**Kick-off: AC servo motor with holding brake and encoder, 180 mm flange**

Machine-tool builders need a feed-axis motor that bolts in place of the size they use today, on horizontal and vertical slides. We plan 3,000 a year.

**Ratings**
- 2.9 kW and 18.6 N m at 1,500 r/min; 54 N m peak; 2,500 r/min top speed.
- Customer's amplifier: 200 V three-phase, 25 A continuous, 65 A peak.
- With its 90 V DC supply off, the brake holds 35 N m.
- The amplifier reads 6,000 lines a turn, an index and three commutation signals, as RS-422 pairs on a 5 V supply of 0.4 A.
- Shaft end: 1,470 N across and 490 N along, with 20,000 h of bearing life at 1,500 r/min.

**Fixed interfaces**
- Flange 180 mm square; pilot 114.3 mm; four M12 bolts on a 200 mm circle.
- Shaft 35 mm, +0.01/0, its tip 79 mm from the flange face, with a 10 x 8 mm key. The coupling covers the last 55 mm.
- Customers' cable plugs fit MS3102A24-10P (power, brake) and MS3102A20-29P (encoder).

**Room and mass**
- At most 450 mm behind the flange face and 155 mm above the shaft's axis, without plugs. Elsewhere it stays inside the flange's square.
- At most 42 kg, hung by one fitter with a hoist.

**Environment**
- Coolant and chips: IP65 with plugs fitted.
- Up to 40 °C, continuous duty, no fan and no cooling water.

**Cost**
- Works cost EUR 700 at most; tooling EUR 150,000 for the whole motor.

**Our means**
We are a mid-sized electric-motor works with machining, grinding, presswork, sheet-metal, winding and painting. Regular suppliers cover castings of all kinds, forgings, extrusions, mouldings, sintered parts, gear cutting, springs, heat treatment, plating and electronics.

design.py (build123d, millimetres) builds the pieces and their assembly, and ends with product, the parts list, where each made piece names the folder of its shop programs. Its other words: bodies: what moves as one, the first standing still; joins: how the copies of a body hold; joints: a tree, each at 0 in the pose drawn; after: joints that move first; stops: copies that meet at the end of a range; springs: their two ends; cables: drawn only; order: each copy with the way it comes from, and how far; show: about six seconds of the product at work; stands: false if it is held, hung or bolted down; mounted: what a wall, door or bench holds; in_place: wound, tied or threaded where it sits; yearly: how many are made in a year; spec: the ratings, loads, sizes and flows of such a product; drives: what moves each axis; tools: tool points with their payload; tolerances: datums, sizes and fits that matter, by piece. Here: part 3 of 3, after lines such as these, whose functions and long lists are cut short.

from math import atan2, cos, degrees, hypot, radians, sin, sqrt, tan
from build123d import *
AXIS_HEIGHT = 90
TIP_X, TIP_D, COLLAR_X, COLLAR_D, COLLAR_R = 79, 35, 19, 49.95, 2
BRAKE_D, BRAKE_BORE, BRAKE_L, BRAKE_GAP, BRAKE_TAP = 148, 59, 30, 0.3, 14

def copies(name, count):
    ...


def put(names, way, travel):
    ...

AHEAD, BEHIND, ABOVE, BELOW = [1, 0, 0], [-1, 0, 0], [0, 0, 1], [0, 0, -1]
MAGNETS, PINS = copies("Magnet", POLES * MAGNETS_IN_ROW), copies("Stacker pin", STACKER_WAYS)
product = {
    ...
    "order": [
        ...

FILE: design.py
        # On the bench the brake slides onto its spline by hand and in sight. Only then is the bearing pressed on, by a sleeve on its inner ring.
        {"group": "drive end", "steps": [
            {"put": ["@rotor"]}, put("@brake", AHEAD, 180), put("@front", AHEAD, 125), put(copies("Brake screw seal", 3), AHEAD, 15), put(copies("Brake screw", 3), AHEAD, 60),
            put("Bearing shim-1", AHEAD, 100), put("Shaft circlip-1", AHEAD, 100), put("Lip seal-1", AHEAD, 95)]},
        {"group": "rear", "steps": [{"put": ["Rear bracket-1"]}, put("Bearing sleeve-1", AHEAD, 30), put("O-ring-2", AHEAD, 45), put("Wave spring-1", AHEAD, 30)]},
        {"group": "detector", "steps": [{"put": ["Detector board-1"]}, put("Photo array-1", BEHIND, 10), put(["Board stacker-1", *PINS], BEHIND, 10), put("Slit mask-1", BEHIND, 20)]},
        {"group": "board", "steps": [{"put": ["Main board-1"]}, put("Encoder socket-1", BEHIND, 10)]},
        {"group": "encoder", "steps": [
            {"put": ["Encoder housing-1"]}, put(["Encoder bearing inner-1", "Encoder bearing outer-1"], AHEAD, 25), put("Gap shim-1", BEHIND, 10), put("Encoder shaft-1", BEHIND, 35),
            put("Preload spring-1", AHEAD, 30), put(["Encoder bearing inner-2", "Encoder bearing outer-2"], AHEAD, 20), put("Encoder circlip-1", AHEAD, 15),
            put(copies("Leaf spacer", 2), AHEAD, 25), put("Encoder leaf-1", AHEAD, 25), put(copies("Leaf screw", 2), AHEAD, 30),
            # The disc is centred under a microscope and bonded, its index in line with the drive pin's slot.
            # The detector slides in under it, and is set on live signals under a bench lamp before its screws are tightened.
            put("Code disc-1", BEHIND, 20), put("@detector", BELOW, 35), put(copies("Detector screw", 2), BEHIND, 25),
            # The emitter lies on its seat in the ring, and is soldered with the stacker's pins once the board is screwed down.
            put("Emitter ring-1", BEHIND, 20), put("Emitter-1", BEHIND, 10), put("@board", BEHIND, 15), put(copies("Board screw", 4), BEHIND, 25)]},
        {"group": "cover", "steps": [{"put": ["Encoder cover-1"]}, put("Cover gasket-1", AHEAD, 10), put(copies("Cover stop ring", 4), AHEAD, 10)]},
        {"put": ["Frame-1"]},
        # The frame is heated to 180 C and lowered over the stator, which a fixture clocks by a notch.
        put("@stator", BEHIND, 240), put("Dowel-1", AHEAD, 15), put("Dowel-2", BEHIND, 15), put("Lead bush-1", ABOVE, 15),
        # A fixture holds the shaft by both centre holes, one through the stator's bore, against the magnets' pull.
        # The brake's leads are threaded through the bush while the bracket still stands 100 mm off.
        put("@drive end", AHEAD, 335), put(copies("Front screw", 4), AHEAD, 40),
        put("@rear", BEHIND, 55), put(copies("Rear screw", 4), BEHIND, 75),
        # The encoder's nose is turned until its slot drops over the drive pin; the leaf's slots then trim it to the magnets.
        put("@encoder", BEHIND, 70), put("Centre screw-1", BEHIND, 60), put(copies("Encoder washer", 2), BEHIND, 50), put(copies("Encoder screw", 2), BEHIND, 55),
        put("Encoder gasket-1", ABOVE, 10), put("Encoder receptacle-1", ABOVE, 30),
        put(copies("Receptacle screw seal", 8)[4:], ABOVE, 25), put(copies("Receptacle screw", 8)[4:], ABOVE, 35),
        {"put": ["Encoder plug-1"], "path": [[0, 0, 8], [-30, 0, 0]]},
        put("@cover", BEHIND, 10), put(copies("Cover screw", 4), BEHIND, 20),
        put("Earth lug-1", ABOVE, 10), put("Toothed washer-1", ABOVE, 10), put("Earth screw-1", ABOVE, 20), put("Box gasket-1", ABOVE, 40),
        # The six leads are threaded through the loose box and soldered outside it. The box is then held 45 mm up, on its leads, while the receptacle is screwed in.
        {"group": "box", "steps": [
            {"put": ["Power box-1"]}, put("Power gasket-1", BEHIND, 20), put("Power receptacle-1", BEHIND, 40),
            put(copies("Receptacle screw seal", 4), BEHIND, 25), put(copies("Receptacle screw", 4), BEHIND, 30)]},
        put("@box", ABOVE, 45), put(copies("Toothed washer", 5)[1:], ABOVE, 55), put(copies("Box screw", 4), ABOVE, 60),
        put(copies("Eyebolt", 2), ABOVE, 20), put("Output key-1", ABOVE, 15), put("Rating plate-1", ABOVE, 10),
    ],
    "show": [{"move": {"brake release": BRAKE_GAP}, "seconds": 0.4}, {"move": {"shaft": 720}, "seconds": 2.4}, {"move": {"shaft": 450}, "seconds": 1.2},
             {"move": {"shaft": 0}, "seconds": 1.6}, {"move": {"brake release": 0}, "seconds": 0.4}],
    "stands": False,
    "mounted": ["Front bracket-1"],
    "spec": {"grams": 35000, "size": [480, 180, 230], "volts": 200, "watts": 2900, "ip": 65,
             "mates": [["Front bracket-1", "PCD 200"]],
             "loads": [{"on": "Shaft-1", "newtons": 1470, "way": [0, 0, -1], "at": [TIP_X, 0, AXIS_HEIGHT]},
                       {"on": "Shaft-1", "newtons": 490, "way": BEHIND, "at": [TIP_X, 0, AXIS_HEIGHT]},
                       {"joint": "shaft", "newton_metres": 54}]},
}
